## Background
Workshops with welders, presses and variable-speed drives pay for reactive power that changes within a few mains cycles. They need a thyristor-switched reactive power compensation cabinet: a free-standing unit that connects capacitors to the three-phase supply as the load calls for them. The maker is a small switchgear builder that works mostly in sheet metal, and plans 150 cabinets a year.

## Goals
- Compensate at least 90 kvar at 400 V, 50 Hz, in steps of no more than 30 kvar, and react within 40 ms.
- Resonate below 210 Hz, clear of the drives' fifth harmonic, and carry 30% over the rated current.
- Have a hand-operated isolator on the door that needs no more than 20 Nm and switches equally well for a slow hand. The door opens only at off. The handle must not reach off while a contact is welded. It can be padlocked at off during work inside.
- Bring the capacitors below 50 V within 60 s of switching off.
- Let fuses and capacitors be changed from the front, with the door open at least 100 degrees.
- Cost less than 7,000 euros to make.

## Constraints
- Rooms reach 35 °C; the capacitors may reach 55 °C.
- Protection IP31. The back stands 100 mm from a wall.
- At most 750 mm wide, 700 mm deep and 2,200 mm high over everything that projects, and 300 kg.
- The supply cable, 3 x 95 + 2 x 50 mm² and 40 mm across, comes through the floor at the rear. Its feeder has 250 A gG fuses and a prospective fault current of 25 kA. Impulse voltage is 6 kV.
- The controller's opening follows IEC 61554, 138 mm square, so that a standard panel meter fits it.
- Tooling money covers twelve moulds and dies. One fitter builds a cabinet, with a lift table.

---

## What 90 kvar means for each conductor

I rate the cabinet at 100 kvar: 100,000 / (1.73 x 400) = 144 A, or 187 A with the 30% for harmonics and high mains. Four steps then carry 36 A each, 47 A at most.

The losses come to about 1,300 W: twelve thyristor modules at 36 W, about 600 W in the reactors, four bleeder resistors at 25 W, and the rest in capacitors, fuses and controls. That heat, the fifth harmonic and the isolator shape the cabinet.

## Choices at the brief's limits

| Question | Taken | Alternative | Why it loses |
|---|---|---|---|
| Steps | four of 25 kvar | three of 30 | exactly 90 kvar, with nothing in hand |
| | | 10, 30, 30 and 30 | a second kind of reactor adds cost, and the small step has no twin to take turns with |
| Heat | filtered forced air | closed cabinet | at the full permitted size, 6.9 m² x 5.5 W/m²K gives a rise of 34 K: 69 °C inside |
| Capacitors | at the bottom | at the top | they would stand in outlet air of 49 °C, 6 K below their limit |
| Frame | folded and welded | bolted profiles | corner castings need dies, and each corner a seal |
| Isolator | spring-thrown | moved directly by hand | the contacts part as slowly as the hand turns |

Equal steps also ease a timing problem. A step that goes off at 400 V keeps up to about 830 V, more than the mains can match, and needs about 1 s before it can close again. The controller therefore takes the steps in turn.

## Four steps abreast

The steps stand at a pitch of 125 mm, so shelves and plates are 504 wide. With 6 mm clearance, a 2 mm rail and a 40 mm upright on each side, the frame becomes 600 wide. It is 500 deep and 1,800 high, on a plinth of 100.

From the floor up come capacitors, two shelves of reactors, thyristor switches, fuses, busbars and the isolator. Shelves slide in on ledges. Each capacitor has its own foot, with its two screws in front, and comes out alone.

## Staying below the fifth harmonic

Each capacitor has 3 x 154 µF in delta, 462 µF a phase. With 1.54 mH in series it resonates at 189 Hz and takes 25 kvar. The reactor raises the capacitor's voltage by 1 / 0.93, to 473 V at 10% high mains, so I buy 480 V capacitors.

A reactor leg is 40 x 60 mm with three gaps of 1 mm. With 38 turns, µ0 x 38² x 0.0024 / 0.003 gives 1.45 mH, and fringing brings it to an estimated 1.54. I split the gap in three and keep it deep inside the coil, so that little stray flux crosses the foil. The foil is 95 x 0.15 mm and carries 2.5 A/mm² at 36 A.

With the mains 10% high, the thyristors can see 914 V from the capacitor plus a mains peak of 622 V, 1,536 V together. I use 1,800 V modules.

## Air through small holes

One fan in the door and two in the top move an estimated 290 m³/h: 1,300 / (0.33 x 290) = 14 K. Air also enters through the plinth's rear cover and a mat on the floor, and leaves through a 14 mm gap under the roof. Floor and roof slots are 2.4 mm wide, below the 2.5 mm probe.

The roof cap is no wider than the frame, so water runs over the panels' joints. Each panel therefore has a sponge gasket all round, and the frame's corners are welded tight.

## An isolator that cannot show a false off

A crank passes its dead centre under a spring, which then throws the contacts 20 mm. The knives are 12 wide, which leaves two breaks of 8 mm in each pole. The spring gives 491 N on a 21.2 mm arm at off and 466 N on 23.5 mm at on, so the hand meets 11 Nm, about 12 with friction.

On opening, the hub itself also draws the knives. If they are welded, the handle stops short of off, and the shaft's cross pin stays trapped behind a keyhole plate on the door. Inside, an arm on the shaft takes a padlock.

The incoming terminals stay live at off, so a clear shroud and the cable cleat enclose them.

## Materials and processes at 150 a year

| Pieces | Material | Process |
|---|---|---|
| Frame, door, panels, roof | steel DC01, 1.5 to 2 mm | laser, brake, powder coat |
| Shelves, rails, plates | galvanised DX51D, 2 to 2.5 mm | laser, brake |
| Busbars; fuse taps | copper ETP, 25 x 5; 15 x 2 | sawn and drilled; cut and folded |
| Reactor iron; coils | M400-50A; copper foil | stamped and stacked; wound |
| Heat sinks | aluminium 6063-T6 | extruded, face skimmed |
| Isolator shells, insulators | BMC | pressed |
| Isolator's drive fork | wear steel 450 HB, 5 mm | laser |
| Controller case; grille, filter housing | PC-ABS V0; ABS V0 | injection moulded |
| Lock body, switch handle | PA12 | nylon powder printing |
| Lock lever | stainless steel 304 | investment cast |

Folded sheet has inside radii equal to its thickness and 0.2 mm between the flanges at closed corners. Moulded walls get draft: 1 degree on the bezel, 0.55 on the controller's deep box. I spend moulds mainly where parts must be flame-rated or resist arcs; the lock's and handle's plastics are printed.

Capacitors, thyristor modules, fuses and bases, fans, breakers, power supply, terminals, glands and fasteners are bought.

## Order of assembly

1. Weld and coat frame, door and panels; bolt the frame to its plinth.
2. Fit glands, roof fans, rails and posts.
3. Build reactors, switches and isolator on the bench.
4. Slide in the loaded reactor shelves from the lift table; fit capacitors and switches.
5. Bring in the equipped mounting plate on the table's cradle, hang it on its upper screws and tighten all four; only then free the cradle.
6. Fit links, power wires, fuses, shields and shaft; bring up the equipped door on its stand, and free it only when the hinge screws are tight.
7. Connect the door and control wires, and test; close panels and roof.

The equipped plate weighs about 20 kg and the door about 25, so the workshop welds a steel fixture for each before the first is hung. The cradle is clamped to the lift table. Its two arms, 40 x 12 mm and 480 above the table, reach 300 into the cabinet under the plate's lower edge, where 18 mm are free above the switches. Four props, screwed to the standoffs of the busbar shield, keep the plate upright. The stand carries the door 103 above the floor, strapped to two posts, and its feet pass on either side of the plinth.

## Check against the brief

| Target | Verdict |
|---|---|
| 90 kvar, steps up to 30 | met: 100 kvar in four steps of 25; capacitors 5% low still give 94, and 10% high make steps of 28 |
| 40 ms | missed when a load returns within a second and finds too few steps discharged, as any over 50 kvar does; otherwise to be tested |
| Resonance below 210 Hz | met: 189 Hz, 194 Hz even without fringing, and just under 200 Hz if the capacitors are 5% low as well |
| 30% over current | to be tested; conductors are sized for 47 A a step, but coil temperature is unproven |
| Isolator, 20 Nm | met by calculation, about 12 Nm |
| Any hand speed, door interlock, welded contacts, padlock | provided; throw and welded case to be tested |
| 50 V in 60 s | met: 154 µF x 18.6 kohm x ln(914 / 50) = 8 s. With a bleeder disconnected it is 54 s, or 59 s with capacitors 10% high, so the tolerance of their own resistors must be settled before release |
| Front service, door 100 degrees | met: 120 degrees; fuses pull out forward, capacitors once wires and two screws are off |
| 7,000 euros | not costed; folded sheet, four equal steps and printed small parts serve it, but the parts list must be priced before release |
| 35 °C room, capacitors at 55 °C | to be tested; the airflow is an estimate |
| IP31 | to be tested |
| 100 mm from a wall | met for the air: the gap offers 600 cm², the inlet's slots 195; connecting the supply is still open, see below |
| 750 x 700 x 2,200 mm | met: 637 x 626 x 1,946 over screws and handle |
| 300 kg | estimated at 240, perhaps 270 with all wiring; to be weighed |
| Supply cable | met: M63 gland at the rear, open to 40 mm |
| 25 kA, 6 kV | to be tested; 25 kA holds only behind the feeder's fuses |
| 138 mm opening | met: cut 138 square, for a case of 137 |
| Twelve moulds and dies | met: ten, for isolator shell, insulator, controller case, keypad, grille, filter housing, lock lever, heat sink and two reactor stampings |
| One fitter, lift table | to be tested: the table carries the loaded shelves, but the equipped mounting plate and door are awkward for one person, and could fall. The cradle and the stand hold them until their screws are tight; both must first be tried with a dummy load |

Three weak spots remain, all of them open. The isolator is my own, so its breaking capacity and endurance are unproven. It must pass the type tests of IEC 60947-3 before any cabinet is delivered; if it fails, a bought switch-disconnector takes its place. A load that calls for the same step twice within a second must find another one free. Above 50 kvar too few are, so the trigger boards must close a charged step when the mains come nearest to its voltage, instead of waiting. Before release, the surge through thyristors, fuses and capacitors has to be worked out and tested, and so has the thyristors' voltage if the step opens again at once, which can pass 1,536 V. And 100 mm from the wall the rear panel is out of reach, so the supply is connected from the side, with the cabinet in place and that side free. The buyer has yet to say whether a side can be kept free; if not, the gland and the cable's way up behind shelves and plates must be made reachable from the front. The model still lacks the changed trigger boards, the cradle and the stand.

design.py (build123d, millimetres) builds the pieces and their assembly, and ends with product, the parts list, where each made piece names the folder of its shop programs. Its other words: bodies: what moves as one, the first standing still; joins: how the copies of a body hold; joints: a tree, each at 0 in the pose drawn; after: joints that move first; holds_by: the pair that keeps a setting, or hand, or load; stops: copies that meet at the end of a range; loops: pins that close a linkage; couples: gears, screws, belts and cables; followers: pushed along until they touch; springs: their two ends; order: each copy with the way it comes from, and how far; show: about six seconds of the product at work; along: threaded on before the wire is fixed; pushed: stays until it is moved on; yearly: how many are made in a year; spec: the ratings, loads, sizes and flows of such a product; drives: what moves each axis; tools: tool points with their payload; harnesses: wires and cables with their ends, holds and runs, cut to length. Part 1 of 6:

FILE: design.py
"""Thyristor-switched reactive power compensation cabinet: 400 V, 100 kvar in four detuned steps."""
import math

from build123d import *


# ---- Stock and standard holes
SHEET = 2  # frame, door, panels, plinth, rails, shelves
SKIN = 1.5  # roof, guards, small housings
PLATE = 2.5  # mounting plates, the disconnector's frame
STRAP = 3  # cleats, keepers, stay
PANE = 3  # polycarbonate shields
CORNER_GAP = 0.2  # between the flanges of a folded corner
PLAY = 0.2  # a side, on printed and cut fits
END_PLAY = 0.5  # over a stack of printed pieces and coated sheet
SETTING = 4  # travel in the slots of what is set at assembly
CLEAR = {3: 3.4, 4: 4.5, 5: 5.5, 6: 6.6, 8: 9, 10: 11, 12: 13.5}
PITCH = {3: 0.5, 4: 0.7, 5: 0.8, 6: 1, 8: 1.25, 10: 1.5, 12: 1.75}
PILOT, PASS = 4.4, 6  # for the 5.5 tapping screws of the racks
CLINCH_HOLE = 8.7  # M6 clinch nut
DETENTS = {  # ball plungers by their thread: length, ball, its stroke, screwdriver slot, the hole that the ball drops into
    10: dict(length=19, ball=6, stroke=2, slot=(1.6, 2), seat=4.5), 12: dict(length=22, ball=8, stroke=2.5, slot=(2, 2.5), seat=6)}
DETENT_GAP = 0.5  # from a plunger's face to what its ball runs on

# ---- Frame and skin
WIDTH, DEPTH, HEIGHT = 600, 500, 1800
PLINTH_W, PLINTH_H, PLINTH_CORNER, PLINTH_SEAM, PLINTH_LIP = 594, 100, 73, 2, 14
PLINTH_SCREW_IN, PLINTH_SCREW_Z = 97, 22  # from the corner, from mid height
CLEAT_LEG, CLEAT_H = 110, 70
CORNER_BOLT, ANCHOR_HOLE = (243, 194), 14  # plinth bolts, floor anchors and roof bolts stand in line
TOP = PLINTH_H + HEIGHT
MID = PLINTH_H + HEIGHT / 2
POST = 40  # section of the uprights and rim of the pans
GRID, GRID_HOLES, GRID_IN = 25, 69, 25  # cabinet frame holes at 25
PANEL_GAP, PANEL_D = 3, 14
PANEL_W, SIDE_W, PANEL_H = WIDTH - 2 * PANEL_GAP, DEPTH - 2 * PANEL_GAP, HEIGHT - 2 * PANEL_GAP
PANEL_SCREW_IN, PANEL_SCREW_Z = 22, (-785, 0, 785)
ROOF_H, ROOF_GAP, ROOF_FRONT = 18, 14, 42  # rim, air outlet under it, overhang of the frame
ROOF_TOP = TOP + ROOF_GAP + ROOF_H
ROOF_Y = (PANEL_D - ROOF_FRONT) / 2
ROOF_FANS_AT = [(110, 120), (-110, 120)]
ROOF_WASHER, ROOF_SEAL, ROOF_SEAL_SEATED = (29, 13, 1), (28, 12, 2), 1.6  # a sealing washer's steel and rubber: outside, bore, thickness
ROOF_BOLT_Z = ROOF_TOP + ROOF_SEAL_SEATED + ROOF_WASHER[2]
PANEL_GASKET = (8, 18)  # soft sponge: width and free thickness, squeezed to 12: the roof drains over the panels' joints
PLINTH_SLOTS, PLINTH_SLOT_L = 46, 72  # air enters by the plinth's rear cover, which stands 100 off a wall
FLOOR_SLOTS, FLOOR_SLOT_L = (89, 2), 36  # it rises through the floor, just inside the door
FLOOR_MAT, FLOOR_MAT_Y, MAT_ROOM, MAT_SCREW_X, MAT_FOOT_X = (400, 86), -199, 11, 216, 226
FRAME_EARTH_AT = [(-197, -60), (215, -170)]  # studs for the earth bar's wire and the door's strap
GLAND_PLATE, GLAND_WINDOW, GLAND_Y = (300, 110), (260, 72), 185
GLAND_SCREWS = [(x, y) for x in (-140, 0, 140) for y in (-46, 46)]
SUPPLY_GLAND = dict(x=-62.5, d=63, thread=15, flats=68, high=52, cable=40, nut=10)  # gland M63 x 1.5
SIGNAL_GLAND = dict(x=87.5, d=20, thread=8, flats=25, high=27, cable=11, nut=6)  # gland M20 x 1.5

# ---- Door
DOOR_Y, DOOR_D = -275, 20  # its face, its rim
DOOR_TUBE, DOOR_TUBE_WALL, DOOR_TUBE_R = 15, 1.5, 2
STILE_X, STILE_L = (-285.5, 271.5), 1774  # the right one stands inside the hinges
DOOR_RAIL_L = STILE_X[1] - STILE_X[0] - DOOR_TUBE
GASKET_W, GASKET_T = 11, 12  # free thickness, squeezed to 8
KNUCKLE_D, KNUCKLE_L, HINGE_PIN, HINGE_H, HINGE_LIFT = 10, 20, 6, 30, 0.5
HINGE_X, HINGE_Y = PANEL_W / 2 - SHEET - KNUCKLE_D / 2, DOOR_Y + SHEET + KNUCKLE_D / 2
HINGE_Z = [MID + 450 * (k - 1.5) for k in range(4)]
HINGE_REACH, HINGE_FOOT, HINGE_SCREW_Z, HINGE_THREAD = -DEPTH / 2 - HINGE_Y, 10, 8, 7.5
HINGE_BORE, HINGE_HEAD, THROAT_AT, THROAT_D = HINGE_PIN + 0.05, (9, 1.5), (0.9, 7.2), 6  # the open door comes off when its pins are drawn
DOOR_SWING = 120
STAY_Z, STAY_DOOR_X, STAY_FRAME_X, STAY_REACH, STAY_W, STAY_PIN = 1844, 190, 110, 20, 18, 6
STAY_BRACKET_W, STAY_HANGER_W, STAY_HANGER_L = 80, 80, 45
STAY_SHOULDERS, STAY_THREAD = (5, 20), 9.5  # of the screws on the door and on the frame
STAY_SPRING = dict(wire=1.6, outer=10, active_coils=4, free_length=18.5)  # 130 N on the stay's friction washers: 7 N at the open door's edge
DOOR_EARTH_AT = (225, 1760)
MAINS_WAY_Z, SIGNAL_WAY_Z, FAN_WAY_X, WAY_OFF = 1450, 1240, -48, 14  # the rails that the wires are tied to, and the wires' distance from the sheet
TIE_RAIL, TIE_RAIL_X, TIE_SLOT, TIE_SLOT_Z, TIE_SLOTS = (15, 22), 127.5, (8, 3), 8.5, (6, 33)  # foot and leg
WARNING_AT, WARNING_SIDE = (-19, 1053), 96
LABEL_AT, LABEL_SIZE, LABEL_T = (182, 1835), (100, 70), 0.3

# ---- Swing-handle lock; heights count from the door's face
LOCK_AT = (-258, 1050)
DISH_W, DISH_Y, DISH_H, DISH_FLOOR = 33, (-132, 23), 10, 6
LEVER_W, LEVER_L, LEVER_T, LEVER_LIFT, LEVER_PIN = 21, 135, 11, 35, 4
LEVER_AXIS = DISH_H + LEVER_T / 2
KEEL_W, KEEL_Y, KEEL_Z = 16, (-127, -60), DISH_FLOOR + 0.3
KEY_Y, KEY_D, KEY_HEAD, KEY_SEAT, KEY_PIN = -116, 6, 12.6, 14, 3  # double-bit insert, 5 mm pin
KEY_HUB, KEY_HEAD_T, KEY_BIT, KEY_BIT_H, KEY_FILLET = 8, 2, (5, 2, 7.5), 4.5, 1.1  # bit: pin, its wings' width and span
KEY_PIN_Z, KEY_CLIP_Z, KEY_SEAL, KEY_SEAL_SEAT = -SHEET - KEY_PIN / 2 - END_PLAY, 5.5, 1.5, (8.5, 2)
SPINDLE_D, SPINDLE_HEAD, SPINDLE_TONGUE, SPINDLE_SQUARE, SPINDLE_END = 12, 20, (8, 14), 8, 6
MODULE, TEETH, BACKLASH, LOCK_TURN, BROACH_PILOT = 1, 20, 0.1, 90, 8.2
PINION_R = MODULE * TEETH / 2
LOCK_THROW = math.radians(LOCK_TURN) * PINION_R
ROD_T, ROD_Z, ROD_TAIL, RACK_GAPS = 6, (-16, -6), 8, range(-2, 9)
ROD_X = (MODULE - PINION_R - ROD_T, MODULE - PINION_R)
ROD_MID = sum(ROD_Z) / 2
LOCK_POINTS, LOCK_PIN, GUIDE_BACK, GUIDE_W, GUIDE_FOOT, GUIDE_HEEL, GUIDE_STUD_X = (275, 750), 5, 45, 30, 7, 10, 2
CASE_W, CASE_Y, LOCK_BOSS = 36, (-95, 28), 8
LOCK_SCREWS = [(0, 17), (0, -85)]
CASE_BACK = ROD_Z[0] - PLAY
LOCK_DETENT_Y, LOCK_DETENT_BOSS, LOCK_DETENT_SEAT = 50, (34, 28, -23), 29  # holds the rods drawn, with 0.6 Nm at the lever; boss: reach, width, back
EJECTOR_Y, EJECTOR_D, EJECTOR_FLANGE, EJECTOR_WALL, EJECTOR_LIFT = -20, 9, 12, 1.5, 6
EJECTOR_SPRING = dict(wire=0.6, outer=6, active_coils=7, free_length=18)  # 0.23 Nm on the shut lever, which springs 20 degrees out
CLIP_GROOVE, CLIP_T, CLIP_SLOT, SHAFT_CHAMFER = 5, 0.7, 0.75, 0.4  # E-clip DIN 6799
SPINDLE_CLIP_Z = CASE_BACK - SHEET - END_PLAY - CLIP_T

# ---- Disconnector handle; heights count from the door's face
HANDLE_AT, HANDLE_SLANT, HANDLE_TURN = (-91, 1535), 25, 90
BASE_W, BASE_T, COLLAR_D, COLLAR_H = 72, 12, 56, 24
BASE_SCREWS = [(x, y) for x in (-16, 16) for y in (-31, 31)]
WING_Z, WING_REACH, WING_BALL = 65, 80, 35
WING_ROWS = [(0, 24, 17), (20, 22, 16.5), (40, 17, 14.5), (60, 14, 13), (80, 13.5, 13)]  # along the wing, half width, half depth
HUB_SEAM, PIP_X, PIP_D, PIP_H = 0.8, 31, 5, 1.5  # the seams where the wings meet their hub, which is as wide as the collar; the pip on the base
LUG_R, LUG_ARC, LUG_H = (13, 23), 45, 6  # the two stop lugs
COUPLER_D, COUPLER_BACK, JOURNAL_D, SPIGOT, SPIGOT_TOP, COUPLER_SEAT = 36, -34, 20, 14, 44, 2
SHAFT, SHAFT_TIP, CROSS_PIN, CROSS_PIN_L, CROSS_PIN_Z = 10, -17, 5, 32, -28
FUNNEL_D, FUNNEL_FLOOR, FUNNEL_LEAD, SLOT_LEAD, COUPLER_WELL = 15.5, SHAFT_TIP + 3, 3.5, 2, 10
BRIDGE_SIZE, BRIDGE_GAP, KEYHOLE_D, KEYHOLE_W = (50, 80), 1, 22, 8
HANDLE_DETENT_Z, DIMPLE_DEPTH = -18, 3  # holds the handle at off and on with 0.7 Nm
HANDLE_WALL, HANDLE_HUB, HANDLE_RIB, HANDLE_RIB_TOP, POWDER_HOLE = 3, 30, 45, 38, 5

# ---- Controller: meter 144 in a cutout 138 (IEC 61554); heights count from the door's face
CONTROLLER_AT, BEZEL, BEZEL_T, CUTOUT = (78, 1334), 144, 8, 138
FASCIA, FASCIA_Z, FASCIA_BACK = (108, 120), 6.5, 3.5
WINDOW, WINDOW_Y, WINDOW_T, WINDOW_LAP = (56, 34), 7, 1.5, 3
KEYPAD, KEYPAD_Y, KEY_SWITCH_H = (46, 32), -41, 1.5
KEYS = [(0, 7.5, 13, 7), (0, -7.5, 13, 7), (-14, 0, 9, 10), (14, 0, 9, 10)]  # x, y, width, height
LAMP_AT, LAMP_D = (37, 51), 10
METER_CASE, METER_WALL, METER_BOARD, METER_POST = CUTOUT - 1, 2.5, 126, 56
BOARD_T, DISPLAY_Z, METER_GAPS = 1.6, -2, (25, 15)
MEASURING_Z = DISPLAY_Z - BOARD_T - METER_GAPS[0]
METER_BACK = MEASURING_Z - BOARD_T - METER_GAPS[1]
METER_PORTS = {"J1": (-26, 48), "J2": (33, 48), "J3": (-26, -48), "J5": (36, -48)}  # voltage, current, step and alarm sockets, as seen from behind
METER_PORT_W, METER_PORT_H = {"J1": 35, "J2": 16, "J3": 36, "J5": 14}, 19
DRAFT, BEZEL_WALL, CASE_BORE, LEAST_DRAFT, RIB_ROOT = 1, 2.5, 133.7, 0.55, 0.5  # of the moulded case
EDGING_L, EDGING_T, CLAMP_EDGE_Z = 60, 2, -SHEET - 1.5
PIN_PITCH, PIN_SQUARE, PIN_HOLE, PIN_TAIL = 2.54, 0.64, 1, 3
LINK_AT, LINK_ENTRY = (-47, 0), 6  # the connector between the boards
LINK_NETS = [("+3V3", "GND"), ("LIGHT", "RESET"), ("MOSI", "A0"), ("SCK", "CS"), ("RUN", "GND"), ("KEY1", "KEY2"), ("KEY3", "KEY4"), ("+3V3", "GND")]
LINK_PINS = [(s * PIN_PITCH / 2, PIN_PITCH * (k - (len(LINK_NETS) - 1) / 2)) for s in (-1, 1) for k in range(len(LINK_NETS))]
DISPLAY_PINS = [(PIN_PITCH * k, WINDOW_Y + WINDOW[1] / 2 + 3) for k in range(-4, 5)]
LAMP_PINS = [(LAMP_AT[0] + s * PIN_PITCH / 2, LAMP_AT[1]) for s in (-1, 1)]

# ---- Socket strip 2 x 8 on the measuring board
PIN_SOCKET_P = 2.54  # pitch of the contacts and of the rows
PIN_SOCKET_N = 8  # contacts in a row
PIN_SOCKET_ROWS = 2  # rows
PIN_SOCKET_L = 20.32  # length of the strip
PIN_SOCKET_WIDE = 5  # width of the strip
PIN_SOCKET_HIGH = 8.5  # height above the board
PIN_SOCKET_SLOT = 0.9  # side of each square opening
PIN_SOCKET_DEEP = 6.5  # depth that a pin enters
PIN_SOCKET_TAIL = 3  # board pin below the strip
PIN_SOCKET_LEG = 0.6  # width of the board pin

# ---- Filter fan
GRILLE_AT, GRILLE, GRILLE_T, GRILLE_CUT = (0, 444), 204, 10, 177
SLOTS, SLOT_PITCH, SLOT_W, SLOT_H, SLOT_TOP = 16, 11.7, 190, 5.5, 88
GRILLE_WALL, GRILLE_RIB, LOUVRE_RISE, GRILLE_HOOK_W = 2, 2, 3, 5
GRILLE_HOOKS = [SLOT_TOP + SLOT_H / 2 - k * SLOT_PITCH for k in (2, 7, 13)]  # each stands behind a slot
FILTER_BOX, FILTER_WALL, FILTER_FLOOR, FILTER_BACK, MAT, MAT_T = GRILLE_CUT - 1, 2, -22, -25, (168, 172), 12
HOOK_Y, HOOK_W, HOOK_Z, BARB, DOOR_BARB, FINGER_SLIT, LATTICE_Z, LATTICE_HUB = 50, 12, -14, 0.8, 1.2, 1, -17, 49
CABINET_FAN = dict(side=150, deep=50, pitch=132, bore=145, hub=60, blades=5, flange=5, leads=FAN_WAY_X + 3)
SINK_FAN = dict(side=80, deep=25, pitch=71.5, bore=76.4, hub=35, blades=7, flange=4, leads=-26)
GUARD_SLOT, VENT_SLOT, GUARD_WEB = 6, 2.4, 2  # against fingers, and against the 2.5 mm probe of IP3X

# ---- Racks
RAIL_X = WIDTH / 2 - POST  # the uprights' inner faces
RAIL_FACE, RACK_W = RAIL_X - SHEET, 504  # shelves and plates pass 6 clear of the rails, and are screwed from the door
RAIL_L, RAIL_H, RAIL_LIP, LIP_SCREW = 480, 50, 20, 12
RAIL_Z = [MID + GRID * (row + 0.5) for row in (-34, -22, -12, 0, 7, 26)]  # three shelves, switch plate, mounting plate twice
LEDGE_W, LEDGE_L, LEDGE_PLAY = 26, 290, 1.5  # the shelves slide in on these
SHELF_D, SHELF_Y, SHELF_LIP, SHELF_SCREW = 200, -50, 25, (243, 85)
SHELF_Z = [z - RAIL_H / 2 + 2 * SHEET for z in RAIL_Z[:3]]
SWITCH_PLATE_Y, SWITCH_PLATE_Z, SWITCH_PLATE_SCREW_Z, SWITCH_POST_L, SWITCH_POST_SCREW_Y = 130, (890, 1135), (906, 1119), 232, (150, 175)
PLATE_Y, PLATE_Z, PLATE_SCREW_Z, PLATE_POST_L, PLATE_POST_SCREW_Y = 40, (1128, 1730), (1262, 1660), 524, (75,)
PLATE_LIP, POST_LEG, PLATE_SCREW_X, PLATE_HOLE, HOOK_DROP = 20, 22, 244, 8.5, 14  # the mounting plate hangs on its upper screws before they are tightened
CABLE_RAIL_L, CABLE_RAIL_Y, CABLE_RAILS = 562, GLAND_Y - SUPPLY_GLAND["cable"] / 2, [(1, 1), (4, 1), (5, -1)]  # the side rail that each stands on or hangs under
CABLE_RAIL_Z = [RAIL_Z[k] + s * RAIL_H for k, s in CABLE_RAILS]
FLANGE_END = 12  # metal beyond a flange's last hole
SHELF_TIE_X, SHELF_TIE_Z, TIE_HOLES = (14, 187.5, 238), 15, 14  # pairs of holes in the shelves' lips

# ---- Steps
STEPS, STEP_PITCH, POLE, STEP_AMPS = 4, 125, 35, 36
DUTY_AMPS = round(1.3 * STEP_AMPS)  # with harmonics and high mains
STEP_X = [STEP_PITCH * (k - (STEPS - 1) / 2) for k in range(STEPS)]
POLES = (-POLE, 0, POLE)
CAN_D, CAN_H, CAN_STUD, CAN_PITCH, CAN_ROWS, CAN_POLE, CAN_MOUTH_Z = 125, 200, 12, 127, (-20, 50), 16, 14  # a rear can passes between the front ones
CANS = [(CAN_PITCH * (k - (STEPS - 1) / 2), CAN_ROWS[k % 2]) for k in range(STEPS)]
CAN_FOOT_W, CAN_FOOT_Y, CAN_FOOT_SCREWS, CAN_NUT_HOLE = 90, (-76, 50), [(-36, -68), (36, -68)], 30
# A step that goes off keeps up to 830 V, more than the mains can match. The bleeders bring it within reach in 1 s; the controller takes the steps in turn.
BLEEDER, BLEEDER_X, BLEEDER_SCREW, BLEEDER_LEADS = (40, 150, 20), (-160, -90, 90, 160), 84, 65

# ---- Detuning reactor, 1.54 mH (7%, 189 Hz), on two E halves with two blocks in each leg
# Each leg's gap is split in three, deep inside its coil, so that little flux crosses the foil.
COIL_TURNS, COIL_FOIL = 38, (95, 0.15)  # 2.5 A/mm2 and 0.86 T at 36 A; the three coils lose 60 W, and 126 W at full duty
LEG, STACK, LEG_H, BLOCK_H, AIR_GAP, GAPS, CORE_Z = 40, 60, 124, 30, 1, 3, 3
LEGS = (-2 * LEG, 0, 2 * LEG)
STUB_H = (LEG_H - GAPS * AIR_GAP - (GAPS - 1) * BLOCK_H) / 2
GAP_Z = [CORE_Z + LEG + STUB_H + k * (AIR_GAP + BLOCK_H) for k in range(GAPS)]
YOKE_Z = CORE_Z + LEG + LEG_H
FORMER_PLAY, FORMER_T, COIL_BUILD, COIL_H, COIL_END, COIL_WRAP = 0.3, 2, 8, 100, 12, 1
FORMER_H, COIL_Z = LEG_H - 1, CORE_Z + LEG + COIL_END  # the yoke bears on the gap plates alone
FLAG_W, FLAG_T, FLAG_L, FLAG_HOLE = 20, 3, 82, 72  # from the core's middle
FLAG_Z = (COIL_Z + COIL_H + 2 * FLAG_T, COIL_Z - FLAG_T)  # the lugs' seats at the start and the finish
FORMER_FRONT = STACK / 2 + FORMER_PLAY + FORMER_T
COIL_FRONT = FORMER_FRONT + COIL_BUILD + 2 * FLAG_T
FLAG_Y = (FORMER_FRONT + FLAG_T / 2, COIL_FRONT - COIL_WRAP - FLAG_T / 2)
CLAMP_T, CLAMP_L, CORE_STRAP = 4, 5 * LEG - 6, (20, 14)  # the earth strap's width, and its lap on the end of the stack
CORE_BOLT_X, TIE_AT, FOOT_BOLT, FOOT_REACH, CLAMP_REACH = 70, (40, 45), (85, 63), 75, 58
CORE_HOLE, BUSH_D, BUSH_T, BUSH_L = 10.2, 20, 2, 6
FOOT_H, CLAMP_Z = CORE_Z + LEG - 1, YOKE_Z + 1
REACTOR_X = (-STEP_PITCH, STEP_PITCH)
PROTECTOR, PROTECTOR_X, PROTECTOR_Z = (10, 5, 18), 14, 112  # on the middle coil, which runs hottest
PORCELAIN, PORCELAIN_POLE, PORCELAIN_MOUTH, PORCELAIN_SEAT = (18, 20, 15), 11, 6, 9  # its terminal block: pitch, heights of the wire entries and of the screw's seat
PORCELAIN_Y = CLAMP_REACH - PORCELAIN[1] / 2

# ---- Thyristor switch; heights count from the switch plate
SWITCH_Z = 1035
SINK_W, SINK_L, SINK_FACE, SINK_BASE, FIN_H, FINS, FIN_ROOT, FIN_TIP = 116, 150, 86, 14, 68, 11, 4, 2.4
THYRISTOR, THYRISTOR_Y, THYRISTOR_HOLES, THYRISTOR_FOOT, THYRISTOR_POSTS = (20, 93, 30), 23, 80, 8, (20, 0, -20)  # module 20: terminals 1, 2, 3
THYRISTOR_SCREWS = [(x, THYRISTOR_Y + s * THYRISTOR_HOLES / 2) for x in POLES for s in (-1, 1)]
THERMAL_AT, THERMAL_TABS, THERMAL_TAB_Z = [(-POLE / 2, -52), (POLE / 2, -52)], 10, 19
SINK_SCREW_Y, SINK_SCREW_Z, SINK_THREAD = 45, SINK_FACE - SINK_BASE / 2, 10
HOUSING_Y, HOUSING_SCREW_X, HOUSING_SCREW_Y = (-92, 75), POLE / 2, (-128, 84)
SINK_FAN_Z, FAN_PLATE_LIP = 45, 14
TRIGGER_BOARD, TRIGGER_POST, TRIGGER_GAPS, COVER_Y = (116, 142), (52, 65), (50, 30), (-72, 112)
TRIGGER_Z = SINK_FACE + TRIGGER_GAPS[0]
TRIGGER_T = 2
COVER_Z = TRIGGER_Z + TRIGGER_T + TRIGGER_GAPS[1]
GATE_X, GATE_Y, GATE_Z, GATE_SLOT, GATE_TERMINAL_Y = 8, THYRISTOR_Y - 38, 20, (9, 15), 5  # gate sockets, and the board's slots and terminals over them
TRIGGER_PORTS = {"J1": (0, -63), "J2": (-35, -65.5), "J3": (-POLE / 2, -65.5), "J4": (POLE / 2, -65.5), "J5": (POLE, -65.5)}  # control, fan, thermostat, cut-out, reactor

# ---- Switch-disconnector, 200 A, drawn off; heights count from the parting of its two shells
# The hub takes the crank to its dead centre, two thirds into the handle's turn. There the crank runs ahead, and its spring throws the knives through make or
# break, and the fork onto a rubber buffer. Opening is positive: the hub draws the knives from 35 degrees before off, short of the dead centre, and at off it
# has forced their whole throw, with or without the spring. Welded knives stop the handle at 35 degrees, the door still locked, and the spring turns it back.
ISOLATOR_X, ISOLATOR_POLE = 53, 40  # the middle pole from the shaft; pitch
ISOLATOR_POLES = (-ISOLATOR_POLE, 0, ISOLATOR_POLE)
ISOLATOR_LUG, ISOLATOR_PAD, LUG_HOLE, LUG_END = 72, 60, 8.4, 11  # lug M8: from the middle, over the mounting plate
SHELL, SHELL_WALL, CHAMBER_Y, BARRIER = (128, 110, 22.5), 3, 38, (34, 20)
SHELL_FLOOR = SHELL[2] - SHELL_WALL
EAR, EAR_AT, EAR_H = (18, 14), (70, 45), 28.5
GAS_VENTS, GAS_VENT_H = [(-6, 6), (-14.5, 3)], 14  # x and width, in the chamber's wall and in the outer one
BRACKET, BRACKET_FOOT, BRACKET_SCREW = (160, 120), 24, (70, 74)
KNIFE_W, KNIFE_L, KNIFE_T, KNIFE_R, KNIFE_PIN = 12, 56, 3, 1.4, 3  # two to a pole, which pinch both fixed contacts
THROW, WIPE, CONTACT_LAP = 20, 0.3, 10  # two breaks of 8 in each pole
BEVEL_L, BEVEL_LAND, BEVEL_ANGLE = 14, 3.5, 12  # the knives climb them with 220 N, and slide with 120 N, or less in their contact grease
SPLITTER_X, SPLITTER_Y, SPLITTER_NOTCH = (-13, -9, -5, -1), (20, 36), (14, 29.5, 33)  # notch: width, where its vee begins and ends
SPLITTER_TAB, SPLITTER_HEAD, CHEEK_W = 6, (7.5, 0.8), 18  # four splitters are staked between two fibre cheeks
POCKET_H, POCKET_LEAD, POCKET_ANGLE = 4.5, 1.2, 30  # the shells' pockets for these packs, and their lead-in
CARRIER_T, CARRIER_H, CARRIER_WALL, CARRIER_R, HORN_X = 12, 38.4, 3.5, 3.5, (-56, -40)  # the horn from the shaft
CRANK_R, CRANK_T, CRANK_GAP, CRANK_PIN, LONG_PIN, CRANK_EYE, CRANK_BOSS = 34, 4, 13, 8, 32, 16, 42
CRANK_TURN, DEAD_CENTRE, LOST_MOTION, TRACK_SPARE = 60, 28, 35, 5  # degrees; the dead centre from off
CRANK_BORE = CRANK_PIN - 0.03  # the pins are pressed in
FORK_X, FORK_W, FORK_NECK, FORK_T, FORK_END, FORK_NOTCH_Y = (-63, 114), 74, 36, 5, 12, 23  # from the shaft
FORK_Z = (SHELL[2] + EAR_H) / 2
BUFFER_X, BUFFER_BAR, BUFFER_PAD, BUFFER_PINS = 86, (16, 62), (8, 56), [(0, -23), (0, 23)]  # polyurethane, 95 Shore A: 2.5 J in 1.6 mm
OVERRUN = 2.2  # should a pad fail, the fork stops on the hub before the knives meet a wall
TOGGLE_PLATE_X, TOGGLE_GAP, TOGGLE_WINDOW, TOGGLE_WINDOW_X, PIVOT_X = (-42, 132), 22, (42, 40), 52, 115
TOGGLE_Z = EAR_H + PLATE + TOGGLE_GAP / 2
HUB_D, HUB_SEAT, HUB_FLATS, HUB_JOURNAL, HUB_NOSE, HUB_GRIP, HUB_RELIEF, SHAFT_PILOT, SET_SCREW_Z = 36, 30, 21, 20, 24, 30, 15, 10.4, 19
PIVOT_D, PIVOT_JOURNAL, PIVOT_SEAT = 25, 10, 7
PLUNGER_D, PLUNGER_L, PLUNGER_HEAD, PLUNGER_COLLAR, FITTING_PIN_Z = 12, 110, 20, (9, 12), 98  # from its eye
ARM_W, ARM_PIN, SHAFT_DETENT_R, PADLOCK_R, PADLOCK_HOLE = 24, 3, 24, 44, 9  # the lock-off arm
CONTACT_SPRING = dict(wire=1.2, outer=8, active_coils=4, free_length=14)  # 64 N on each knife
TOGGLE_SPRING = dict(wire=3.2, outer=20, active_coils=14, free_length=98)  # 480 N at the stops, 580 N over centre; 12 Nm at the handle, 360 N on the buffer

# ---- Bars and fuses; heights count from the mounting plate
BAR_W, BAR_T, BAR_L, BAR_PITCH, INSULATOR_H = 25, 5, 500, 60, 40
BAR_Z = [1405 - BAR_PITCH * k for k in range(3)]
BAR_FACE = INSULATOR_H + BAR_T
INSULATOR_X = (-STEP_PITCH, STEP_PITCH)
INSULATOR_D, INSULATOR_FLATS, INSULATOR_WAIST, INSULATOR_DRAFT = 33, 38, 16, 2
INSERT_D, INSERT_L, INSERT_THREAD, INSERT_NECK, INSERT_GROOVE, INSERT_CHAMFER = 16, 17, 13, 13, (9, 12), 1
SENSE_AT = [(80, 0), (100, 1), (170, 2), (195, 0)]  # x and phase of the bolts that feed the two breakers
FEED_X, FEED_W, FEED_SLOPE = [HANDLE_AT[0] + ISOLATOR_X + x for x in ISOLATOR_POLES], 20, 30
TAP_W, TAP_T, TAP_END, LINK_END = 15, 2, 9, 6.5
BOW_L, BOW_Y, BOW_DEPTH = 30, -29, 9  # in the fuse links
FUSE_Z, FUSE_TERMINAL, FUSE_PAD, FUSE_BASE_H, FUSE_SCREW_Y, FUSE_SCREW_SEAT = 1190, 50, 26, 23, 12.5, 6  # NH00 base
FUSE_L, FUSE_BODY, FUSE_STRIP, BLADE_T, BLADE_Z, CLIP_GAP, JAW_GAP = 78.5, (29, 45, 46), 0.5, 6, (43, 58), 56.5, 5.6  # NH00 fuse
ISOLATOR_Z = ISOLATOR_PAD - BAR_T / 2
SHAFT_FOOT = ISOLATOR_Z + TOGGLE_Z + HUB_NOSE - HUB_GRIP
SHAFT_L = PLATE_Y - DOOR_Y + SHAFT_TIP - SHAFT_FOOT
EARTH_X, NEUTRAL_X, EARTH_TOP, EARTH_L = -225, -169, 1700, 200
EARTH_LUGS, EARTH_FIXINGS, EARTH_WAYS = (12.5, 42.5), (75, 187.5), (107, 131, 155)  # bar end 25; down from the top
SHIELD_H, SHIELD_Z, SHIELD_POST_AT = 80, (1234, 1476), [(STEP_PITCH, 1246), (228, 1455)]
SHROUD_W, SHROUD_T, SHROUD_Z, SHROUD_FOOT, SHROUD_POST_AT = 166, 2, (1592, 1674), 1, (70, 1640)  # from the disconnector's shells to the cleat: IPXXB
CORE_CLEAT, CORE_CLEAT_Z, CORE_CLEAT_BOLT, CORE_D = (160, 20, 90), 1686, 68, 15  # it grips the three 95 mm2 cores
CORE_CLEAT_SPLIT = ISOLATOR_PAD + CORE_D / 2

# ---- Control gear on DIN rail 35 x 7.5 (IEC 60715)
DIN_W, DIN_H, DIN_L, DIN_X, DIN_Z, DIN_SCREW_X = 35, 7.5, 175, 150, (1530, 1695), 75
DEVICES = {  # width, height, depth, nose, shoulder, ways
    "Measuring breaker": (53.4, 85, 68, 45, 44, 3),
    "Auxiliary breaker": (17.8, 85, 68, 45, 44, 1),
    "Power supply": (54, 90, 58, 45, 44, 6),
    "Cabinet thermostat": (33, 60, 43, 40, 34, 2),
    **dict.fromkeys(("Rail terminal", "Earth terminal"), (6.2, 47.7, 42, 33.4, 31.5, 1)),
    "Test terminal": (6.2, 57.8, 42, 33.4, 31.5, 1),
    "End stop": (8, 44, 30, 24, 18, 0),
}
MOUTH = 0.55  # height of a device's wire entries, as a share of its shoulder's
STRIP = ("PE", "N", "N", "N", "PE", "FANS", "FANS", "AUX", "AUX", "AUX", "CT_K", "CT_L", "ALARM1", "ALARM2")  # like neighbours are bridged
ROWS = (["End stop", "Measuring breaker", "Auxiliary breaker", "Power supply", "End stop"],
        ["End stop", *["Earth terminal" if net == "PE" else "Rail terminal" for net in STRIP[:-4]], "End stop", *["Test terminal"] * 2, "Cabinet thermostat",
         *["Rail terminal"] * 2, "End stop"])
ROW_X = (79.5, 88.5)  # where the rows begin
BRIDGES, BRIDGE_PIN, BRIDGE_GRIP = {"Triple bridge": ("N", "AUX"), "Double bridge": ("FANS",), "Shorting jumper": ("CT_K",)}, (3, 1.2, 14), 0.04
DUCT, DUCT_Z, DUCT_WALL, DUCT_SLOTS = (DIN_L, 40, 40), 1623, 1.5, 14
TIE_MOUNT, MOUNT_H, PLATE_MOUNTS = 25, 5, [(-201, 1665), *[(x, 1710) for x in (-150, -60, 30)]]
ROOF_MOUNT_AT = (-45, 10)

# ---- Standard fasteners
HEXAGON = {3: 5.5, 4: 7, 5: 8, 6: 10, 8: 13, 10: 15, 12: 18}  # across flats
FLANGED = {4: (10, 0.8, 4.6, 4.6), 5: (11.8, 1, 5.4, 5), 6: (14.2, 1.1, 6.6, 6), 8: (18, 1.2, 8.1, 8), 10: (22, 1.5, 9.2, 10), 12: (26, 1.8, 11.5, 12)}  # flange, its edge, head, nut
PAN_HEAD = {3: (5.6, 2.4), 3.5: (6.6, 2.9), 4: (8, 3.1), 4.2: (8, 3.5), 4.8: (9.1, 4), 5: (9.5, 3.7), 5.5: (10.4, 4.6), 6: (12, 4.6)}
THUMB_HEAD = {6: (24, 5, 15)}  # DIN 464: across, the disc, height
NUT = {5: (8, 4.7), 6: (10, 5.2), 8: (13, 6.8), 10: (16, 8.4)}  # ISO 4032: across flats, height
THIN_NUT, WASHER = {10: (16, 5), 12: (18, 6)}, (12, 6.4, 1.6)  # ISO 4035; plain washer M6: outside, bore, thickness
CONICAL = {5: (5.3, 11, 1.2), 6: (6.4, 14, 1.5), 8: (8.4, 18, 2), 10: (10.5, 23, 2.5)}  # washer DIN 6796: bore, outside, thickness

UP = (Align.CENTER, Align.CENTER, Align.MIN)
CUT = Mode.SUBTRACT
FLIP = Rot(180, 0, 0)
CENTRE = ((0, 0),)


# ---------------------------------------------------------------- Features
def span(size, middle=0):
    return middle - size / 2, middle + size / 2


def corners(x, y):
    return [(i * x, j * y) for i in (-1, 1) for j in (-1, 1)]


def polar(r, degrees):
    return r * math.cos(math.radians(degrees)), r * math.sin(math.radians(degrees))


def block(x, y, z, mode=Mode.ADD):
    """A box between the limits x, y and z."""
    with Locations(tuple((a + b) / 2 for a, b in (x, y, z))):
        Box(*(abs(b - a) for a, b in (x, y, z)), mode=mode)


def boss(d, z, at=CENTRE, mode=Mode.ADD):
    """Cylinders between the heights z."""
    with Locations(*[(x, y, sum(z) / 2) for x, y in at]):
        Cylinder(d / 2, abs(z[1] - z[0]), mode=mode)


def drafted(w, h, r, z, at=CENTRE, mode=Mode.ADD, angle=DRAFT):
    """Rounded rectangles at the first of the heights z, narrowing toward the second."""
    with BuildSketch(Plane.XY.offset(z[0])) as outline:
        with Locations(*at):
            RectangleRounded(w, h, r) if r else Rectangle(w, h)
    extrude(outline.sketch, amount=z[1] - z[0], taper=angle, mode=mode)


def pad(w, h, r, z, at=CENTRE, mode=Mode.ADD):
    """Rounded rectangles, extruded between the heights z."""
    with BuildSketch(Plane.XY.offset(min(z))) as outline:
        with Locations(*at):
            RectangleRounded(w, h, r)
    extrude(outline.sketch, amount=abs(z[1] - z[0]), mode=mode)


def hexagon(flats, z, mode=Mode.ADD):
    with BuildSketch(Plane.XY.offset(min(z))) as outline:
        RegularPolygon(flats / 2, 6, major_radius=False)
    extrude(outline.sketch, amount=abs(z[1] - z[0]), mode=mode)


def prism(points, plane, limits, mode=Mode.ADD):
    """A polygon on a plane, extruded between two offsets of it."""
    with BuildSketch(plane.offset(min(limits))) as outline:
        Polygon(*points, align=None)
    extrude(outline.sketch, amount=abs(limits[1] - limits[0]), dir=plane.z_dir, mode=mode)


def drill(d, at=CENTRE, plane=Plane.XY, depth=None):
    """Holes square to a plane: through, or to a depth."""
    with Locations(*[plane.location * Pos(*p) for p in at]):
        Hole(d / 2, depth)


def setting_slots(d, at, depth, angle=90, plane=Plane.XY):
    """Slots at an angle to x, to the depth given on both sides of a plane."""
    with BuildSketch(plane) as slots:
        with Locations(*at):
            SlotCenterToCenter(SETTING, d, rotation=angle)
    extrude(slots.sketch, amount=depth, both=True, mode=CUT)


def tap(d, at, plane, depth):
    """Blind threads, drilled two pitches deeper."""
    drill(d, at, plane, depth)
    drill(d - PITCH[d], at, plane, depth + 2 * PITCH[d])


def fold(points, t, plane, limits):
    """Sheet of thickness t along a middle line on a plane, bent to an inside radius of t at each corner."""
    line = [Vector(*p) for p in points]
    ways = [(b - a).normalized() for a, b in zip(line, line[1:])]
    pairs = list(zip([ways[0], *ways], [*ways, ways[-1]]))
    mitres = [Vector(-(a + b).Y, (a + b).X) * (t / 2 / (1 + a.dot(b))) for a, b in pairs]
    left, right = ([p + m * s for p, m in zip(line, mitres)] for s in (1, -1))
    with BuildSketch(plane.offset(min(limits))) as section:
        Polygon(*[(p.X, p.Y) for p in right + left[::-1]], align=None)
        for k in range(1, len(line) - 1):
            inner, outer = (left[k], right[k]) if ways[k - 1].cross(ways[k]).Z > 0 else (right[k], left[k])
            fillet(section.vertices().sort_by_distance(inner)[0], t)
            fillet(section.vertices().sort_by_distance(outer)[0], 2 * t)
    extrude(section.sketch, amount=abs(limits[1] - limits[0]), dir=plane.z_dir)


def tray(w, h, t, sides, low, high):
    """A sheet w x h with its face on z = 0. Its two sides, its -y and its +y edge are folded to the heights given; 0 leaves an edge plain."""
    zone = 2 * t
    x, y = span(w - 2 * zone * bool(sides)), (-h / 2 + zone * bool(low), h / 2 - zone * bool(high))
    block(x, y, (-t, 0))
    ear = t - CORNER_GAP  # flanges folded the same way close their corner
    root = lambda height: math.copysign(1.5 * t, height) - t / 2
    for s in (-1, 1) if sides else ():
        fold([(s * (w / 2 - 2 * zone), -t / 2), (s * (w - t) / 2, -t / 2), (s * (w - t) / 2, sides)], t, Plane.XZ, (-y[1], -y[0]))
        block(span(t, s * (w - t) / 2), (y[0] - ear * (sides * low > 0), y[1] + ear * (sides * high > 0)), (root(sides), sides))
    for s, height in ((-1, low), (1, high)):
        if height:
            fold([(s * (h / 2 - 2 * zone), -t / 2), (s * (h - t) / 2, -t / 2), (s * (h - t) / 2, height)], t, Plane.YZ, x)
            block(span(x[1] - x[0] + 2 * ear * (sides * height > 0)), span(t, s * (h - t) / 2), (root(height), height))


def guard_slots(fan, slot):
    """Ring slots over a fan."""
    with BuildSketch() as slots:
        r = fan["bore"] / 2
        while r > fan["hub"] / 2:
            Circle(r)
            Circle(r - slot, mode=CUT)
            r -= slot + GUARD_WEB
        for angle in (45, -45):
            Rectangle(2 * fan["side"], 2 * GUARD_WEB, rotation=angle, mode=CUT)
    return slots.sketch


def sectors(radii, middle, angle):
    """Two opposite pieces of a ring, each over the angle given."""
    with BuildSketch() as pair:
        with PolarLocations(0, 2, middle):
            Polygon((0, 0), *[polar(2 * radii[1], k * angle / 2) for k in (-1, 0, 1)], align=None)
        Circle(radii[1], mode=Mode.INTERSECT)
        Circle(radii[0], mode=CUT)
    return pair.sketch


def fan_holes(fan):
    return corners(fan["pitch"] / 2, fan["pitch"] / 2)


def sleeve(d, bore, length):
    with BuildPart() as part:
        Cylinder(d / 2, length, align=UP)
        Hole(bore / 2)
    return part.part


def flat(w, h, t, d=0, holes=(), r=3):
    """A plain plate on z = 0 with rounded corners and holes of one size."""
    with BuildPart() as part:
        with BuildSketch():
            RectangleRounded(w, h, r)
        extrude(amount=t)
        if holes:
            drill(d, holes)
    return part.part


# ---------------------------------------------------------------- Plinth, frame, skin
def make_plinth_corner():
    t, leg, half = SHEET, PLINTH_CORNER, PLINTH_H / 2
    with BuildPart() as part:
        fold([(leg, t / 2), (t / 2, t / 2), (t / 2, leg)], t, Plane.XY, span(PLINTH_H - 4 * t))
        fold([(leg, t / 2 - half), (t / 2, t / 2 - half), (t / 2, half - t / 2), (leg, half - t / 2)], t, Plane.YZ, (2 * t, leg))
        block((0, t), (2 * t, leg), span(PLINTH_H))  # the side wall bears on floor and frame
        drill(ANCHOR_HOLE, [(PLINTH_W / 2 - CORNER_BOLT[0], DEPTH / 2 - CORNER_BOLT[1])])
    return part.part


def make_plinth_cleat():
    middle = SHEET + STRAP / 2
    with BuildPart() as part:
        fold([(CLEAT_LEG, middle), (middle, middle), (middle, CLEAT_LEG)], STRAP, Plane.XY, span(CLEAT_H))
        for plane in (Plane.XZ, Plane.YZ):
            drill(6, [(PLINTH_SCREW_IN, s * PLINTH_SCREW_Z) for s in (-1, 1)], plane)  # M6
    return part.part


def plinth_cover(over):
    with BuildPart() as part:
        tray(over - 2 * (PLINTH_CORNER + PLINTH_SEAM), PLINTH_H - PLINTH_SEAM, SHEET, 0, -PLINTH_LIP, -PLINTH_LIP)
        drill(CLEAR[6], corners(over / 2 - PLINTH_SCREW_IN, PLINTH_SCREW_Z))
    return part.part


def make_plinth_front():
    return plinth_cover(PLINTH_W)


def make_plinth_rear():
    plain = plinth_cover(PLINTH_W)
    with BuildPart() as part:
        add(plain)
        with BuildSketch():
            with GridLocations(GUARD_SLOT + GUARD_WEB, 0, PLINTH_SLOTS, 1):
                SlotOverall(PLINTH_SLOT_L, GUARD_SLOT, rotation=90)
        extrude(amount=-SHEET, mode=CUT)
    return part.part


def make_plinth_side():
    return plinth_cover(DEPTH)


def upright():
    """A channel about its outer corner: web along x, outer leg on x = 0, perforated inner leg on x = POST."""
    t = SHEET
    with BuildPart() as part:
        fold([(t / 2, POST), (t / 2, t / 2), (POST - t / 2, t / 2), (POST - t / 2, POST)], t, Plane.XY, span(HEIGHT - 2 * t))
        with BuildSketch(Plane.YZ.offset(POST)):
            with Locations((GRID_IN, 0)), GridLocations(0, GRID, 1, GRID_HOLES):
                Circle(PILOT / 2)
        extrude(amount=-t, mode=CUT)
        drill(CLINCH_HOLE, [(PANEL_SCREW_IN, z) for z in PANEL_SCREW_Z], Plane.YZ, t)
    return part.part


def make_lock_upright():
    return upright()


def make_hinge_upright():
    with BuildPart() as part:
        add(upright())
        drill(CLEAR[5], [(WIDTH / 2 - HINGE_X + HINGE_FOOT / 2, z - MID + s * HINGE_SCREW_Z) for z in HINGE_Z for s in (-1, 1)], Plane.XZ)
    return part.part


def make_rear_upright():
    with BuildPart() as part:
        add(upright())
        drill(CLINCH_HOLE, [(PANEL_SCREW_IN, z + GRID * s) for z, s in zip(PANEL_SCREW_Z, (1, 0, -1))], Plane.XZ)
    return part.part


def frame_pan(way):
    """The frame's floor (way 1) or top (way -1): its outer face on z = 0, a rim folded between each two uprights. The root gaps at the rims' ends are welded shut."""
    t = SHEET
    with BuildPart() as part:
        pad(WIDTH, DEPTH, 2 * t, (0, way * t))
        for plane, reach, length in ((Plane.YZ, DEPTH / 2, WIDTH - 2 * POST), (Plane.XZ, WIDTH / 2, DEPTH - 2 * POST)):
            for s in (-1, 1):
                relief, rim = s * (reach - 3 * t), s * (reach - t / 2)
                prism([(relief, -t), (s * reach, -t), (s * reach, t), (relief, t)], plane, span(length), CUT)
                fold([(relief, way * t / 2), (rim, way * t / 2), (rim, way * POST)], t, plane, span(length - t))
    return part.part


def make_floor_pan():
    with BuildPart() as part:
        add(frame_pan(1))
        pad(*GLAND_WINDOW, 8, (0, SHEET), [(0, GLAND_Y)], CUT)
        with BuildSketch():
            with Locations((0, FLOOR_MAT_Y)), GridLocations(VENT_SLOT + GUARD_WEB, FLOOR_SLOT_L + 2 * GUARD_WEB, *FLOOR_SLOTS):
                Rectangle(VENT_SLOT, FLOOR_SLOT_L)
        extrude(amount=SHEET, mode=CUT)
        drill(CLINCH_HOLE, [(s * MAT_SCREW_X, FLOOR_MAT_Y) for s in (-1, 1)])
        drill(PILOT, [(x, GLAND_Y + y) for x, y in GLAND_SCREWS])
        drill(CLEAR[12], corners(*CORNER_BOLT))
    return part.part


def make_floor_mat():
    return flat(*FLOOR_MAT, MAT_T)


def make_mat_frame():
    """Its top lies on z = 0. It presses the floor's mat down, and is unscrewed by hand through the open door."""
    t, (long, wide), rim, windows = SKIN, FLOOR_MAT, 5, 6
    wall, foot, pitch = (long + t) / 2, -MAT_ROOM - t / 2, (long - 2 * t - rim) / windows
    with BuildPart() as part:
        tray(long - 2 * t, wide + 2 * t, t, 0, -MAT_ROOM, -MAT_ROOM)
        for s in (-1, 1):
            fold([(s * (long / 2 - 2 * t), -t / 2), (s * wall, -t / 2), (s * wall, foot), (s * MAT_FOOT_X, foot)], t, Plane.XZ, span(wide - 2 * t))
        with BuildSketch():
            with GridLocations(pitch, 0, windows, 1):
                RectangleRounded(pitch - rim, wide - 2 * (t + rim), 3)
        extrude(amount=-t, mode=CUT)
        drill(CLEAR[6], [(s * MAT_SCREW_X, 0) for s in (-1, 1)])
    return part.part


def make_top_pan():
    with BuildPart() as part:
        add(frame_pan(-1))
        for at in ROOF_FANS_AT:
            extrude(Pos(*at) * guard_slots(CABINET_FAN, VENT_SLOT), amount=-SHEET, mode=CUT)
            drill(CLEAR[4], [(at[0] + x, at[1] + y) for x, y in fan_holes(CABINET_FAN)])
        drill(CLEAR[12], corners(*CORNER_BOLT))  # roof bolts, or lifting eyes
    return part.part


def make_gland_plate():
    with BuildPart() as part:
        add(flat(*GLAND_PLATE, SHEET, PASS, GLAND_SCREWS))
        for gland in (SUPPLY_GLAND, SIGNAL_GLAND):
            drill(gland["d"] + 0.3, [(gland["x"], 0)])  # gland hole M63, M20
    return part.part


SIDE_SCREWS = [(s * (DEPTH / 2 - PANEL_SCREW_IN), z) for s in (-1, 1) for z in PANEL_SCREW_Z]
REAR_SCREWS = [(s * (WIDTH / 2 - PANEL_SCREW_IN), z + GRID * k) for s in (-1, 1) for z, k in zip(PANEL_SCREW_Z, (1, 0, -1))]


def panel(width, screws):
    with BuildPart() as part:
        tray(width, PANEL_H, SHEET, -PANEL_D, -PANEL_D, -PANEL_D)
        drill(CLEAR[6], screws)
    return part.part


def make_side_panel():
    return panel(SIDE_W, SIDE_SCREWS)


def make_rear_panel():
    return panel(PANEL_W, REAR_SCREWS)


def gasket_strip(length, section=(GASKET_W, GASKET_T)):
    with BuildPart() as part:
        Box(*section, length)
    return part.part


def make_panel_gasket():
    return gasket_strip(PANEL_H - 2 * (SHEET + PANEL_GASKET[0]), PANEL_GASKET)  # butts under the level strip


def make_side_gasket():
    return gasket_strip(SIDE_W - 2 * SHEET, PANEL_GASKET)


def make_rear_gasket():
    return gasket_strip(PANEL_W - 2 * SHEET, PANEL_GASKET)


def make_panel_spacer():
    return sleeve(16, 10, PANEL_D - SHEET)


def make_roof_cap():
    with BuildPart() as part:
        tray(WIDTH, DEPTH + ROOF_FRONT + PANEL_D, SKIN, -ROOF_H, -ROOF_H, -ROOF_H)
        drill(CLEAR[12], [(x, y - ROOF_Y) for x, y in corners(*CORNER_BOLT)])
    return part.part


def make_roof_spacer():
    return sleeve(25, 15, ROOF_TOP - SKIN - TOP)


# ---------------------------------------------------------------- Door
def make_door():
    on_face = lambda at, x=0, y=0: (at[0] + x, at[1] - MID + y)
    with BuildPart() as part:
        tray(PANEL_W, PANEL_H, SHEET, -DOOR_D, -DOOR_D, -DOOR_D)
        with BuildSketch():
            with Locations(on_face(CONTROLLER_AT)):
                Rectangle(CUTOUT, CUTOUT)  # cutout 138
            with Locations(on_face(GRILLE_AT)):
                Rectangle(GRILLE_CUT, GRILLE_CUT)
            with Locations(on_face(LOCK_AT, 0, KEY_Y)):
                SlotOverall(22, KEY_D + 1, rotation=90)
        extrude(amount=-SHEET, mode=CUT)
        drill(JOURNAL_D + 1, [on_face(HANDLE_AT)])
        drill(CLEAR[4], [on_face(HANDLE_AT, *p) for p in BASE_SCREWS])
        drill(SPINDLE_D + 1, [on_face(LOCK_AT)])
        drill(LOCK_BOSS + 2 * PLAY, [on_face(LOCK_AT, *p) for p in LOCK_SCREWS])
        for z in HINGE_Z:  # the rim swings round the hinge blocks
            block((PANEL_W / 2 - SHEET, PANEL_W / 2), span(HINGE_H + 2, z - MID), (-DOOR_D, -2 * SHEET), CUT)
    return part.part


def door_tube(length):
    with BuildPart() as part:
        pad(DOOR_TUBE, DOOR_TUBE, DOOR_TUBE_R, span(length))
        pad(DOOR_TUBE - 2 * DOOR_TUBE_WALL, DOOR_TUBE - 2 * DOOR_TUBE_WALL, DOOR_TUBE_R - DOOR_TUBE_WALL, span(length), mode=CUT)
    return part.part


def make_door_stile():
    return door_tube(STILE_L)


def make_door_rail():
    return door_tube(DOOR_RAIL_L)


def tie_rail(slots):
    """An angle with its foot on the door. The wires lie on its leg, and their ties pass through the slots."""
    t, (foot, leg) = SKIN, TIE_RAIL
    with BuildPart() as part:
        fold([(foot, t / 2), (t / 2, t / 2), (t / 2, leg)], t, Plane.YZ, span(slots * GRID))
        with BuildSketch(Plane.XZ):
            with Locations((0, TIE_SLOT_Z)), GridLocations(GRID, 0, slots, 1):
                SlotOverall(*TIE_SLOT)
        extrude(amount=-t, mode=CUT)
    return part.part

def make_short_tie_rail():
    return tie_rail(TIE_SLOTS[0])


def make_long_tie_rail():
    return tie_rail(TIE_SLOTS[1])


def make_door_gasket():
    return gasket_strip(STILE_L - DOOR_TUBE + GASKET_W)


def make_rail_gasket():
    return gasket_strip(DOOR_RAIL_L + DOOR_TUBE - GASKET_W)  # butts against the upright strips


def make_hinge_knuckle():
    return sleeve(KNUCKLE_D, HINGE_PIN + PLAY, KNUCKLE_L)


def hinge_outline():
    eye = KNUCKLE_D / 2 - 0.4
    with BuildSketch() as outline:
        Polygon((0, HINGE_REACH), (-HINGE_FOOT, HINGE_REACH), (-HINGE_FOOT, 3.5), polar(eye, 225), (0, 0), align=None)
        Circle(eye)
        fillet(outline.vertices().sort_by_distance((0, eye))[0], 6.5)
    return outline.sketch


def make_hinge_block():
    """About the hinge's axis. The throat beside the eye takes the door's rim at full swing."""
    outline = hinge_outline()
    with BuildPart() as part:
        with BuildSketch():
            add(outline)
            with Locations(THROAT_AT):
                Circle(THROAT_D / 2, mode=CUT)
        extrude(amount=HINGE_H / 2, both=True)
        Hole(HINGE_BORE / 2)
        tap(5, [(-HINGE_FOOT / 2, s * HINGE_SCREW_Z) for s in (-1, 1)], Plane.XZ.offset(-HINGE_REACH), HINGE_THREAD)
    return part.part


STAY_PIVOT = Vector(STAY_DOOR_X, DOOR_Y + SHEET + STAY_REACH)
STAY_GUIDE = Vector(STAY_FRAME_X, SHEET - DEPTH / 2 + STAY_REACH)


def stay_length(swing):
    """Between the stay's two screws, with the door so far open."""
    hinge = Vector(HINGE_X, HINGE_Y)
    return (hinge + (STAY_PIVOT - hinge).rotate(Axis.Z, swing) - STAY_GUIDE).length


def make_door_stay():
    near, far = stay_length(0) - 5, stay_length(DOOR_SWING) - PLAY
    with BuildPart() as part:
        with BuildSketch():
            with Locations((far / 2, 0)):
                SlotCenterToCenter(far, STAY_W)
            with Locations(((near + far) / 2, 0)):
                SlotCenterToCenter(far - near, STAY_PIN + 2 * PLAY, mode=CUT)
        extrude(amount=STRAP)
        Hole((STAY_PIN + PLAY) / 2)
    return part.part


def make_stay_bracket():
    """Its leg lies on the door's sheet, and ends under the top rail."""
    leg = MID + STILE_L / 2 - DOOR_TUBE - STAY_Z
    with BuildPart() as part:
        fold([(STRAP / 2, leg), (STRAP / 2, STRAP / 2), (STAY_REACH + 9, STRAP / 2)], STRAP, Plane.YZ, span(STAY_BRACKET_W))
        drill(5, [(0, STAY_REACH)])  # M5
    return part.part


def make_stay_hanger():
    """Its cheeks stand in the corner between the top pan and its front rim."""
    high, cheek, relief = TOP - SHEET - STAY_Z, (STAY_HANGER_W - STRAP) / 2, 2 * SHEET
    with BuildPart() as part:
        fold([(-cheek, high), (-cheek, STRAP / 2), (cheek, STRAP / 2), (cheek, high)], STRAP, Plane.XZ, (-STAY_HANGER_L, 0))
        prism([(0, high - relief), (relief, high), (0, high)], Plane.YZ, span(STAY_HANGER_W), CUT)
        drill(5, [(0, STAY_REACH)])  # M5
    return part.part


def make_stay_spring():
    return coil_spring(STAY_SPRING, STAY_SHOULDERS[1] - STRAP - 2 * WASHER[2])


def make_warning_label():
    with BuildPart() as part:
        with BuildSketch() as outline:
            RegularPolygon(WARNING_SIDE / math.sqrt(3), 3, rotation=90)
            fillet(outline.vertices(), 5)
        extrude(amount=LABEL_T)
    return part.part


def make_rating_label():
    return flat(*LABEL_SIZE, LABEL_T)


# ---------------------------------------------------------------- Lock: all about the spindle, on the door's face
def make_lock_dish():
    with BuildPart() as part:
        pad(DISH_W, DISH_Y[1] - DISH_Y[0], 3, (0, DISH_H), [(0, sum(DISH_Y) / 2)])
        fillet(part.edges().group_by(Axis.Z)[-1], 2)
        block(span(KEEL_W + 4 * PLAY), (KEEL_Y[0] - 1.5, KEEL_Y[1] + 1), (DISH_FLOOR, DISH_H), CUT)  # the keel's bed
        pad(14, 22, 5, (0, DISH_H), [(0, KEY_Y)], CUT)
        boss(LOCK_BOSS, (-8, 0), LOCK_SCREWS)
        boss(2.8, (-8, 3), LOCK_SCREWS, CUT)
        drill(EJECTOR_D + 2 * PLAY, [(0, EJECTOR_Y)])
        boss(EJECTOR_FLANGE + 2 * PLAY, (0, END_PLAY + EJECTOR_WALL + EJECTOR_LIFT), [(0, EJECTOR_Y)], CUT)
        with Locations((0, 0, DISH_H)):
            CounterBoreHole(SPINDLE_D / 2 + 0.15, SPINDLE_HEAD / 2 + PLAY, DISH_H - DISH_FLOOR)
    return part.part
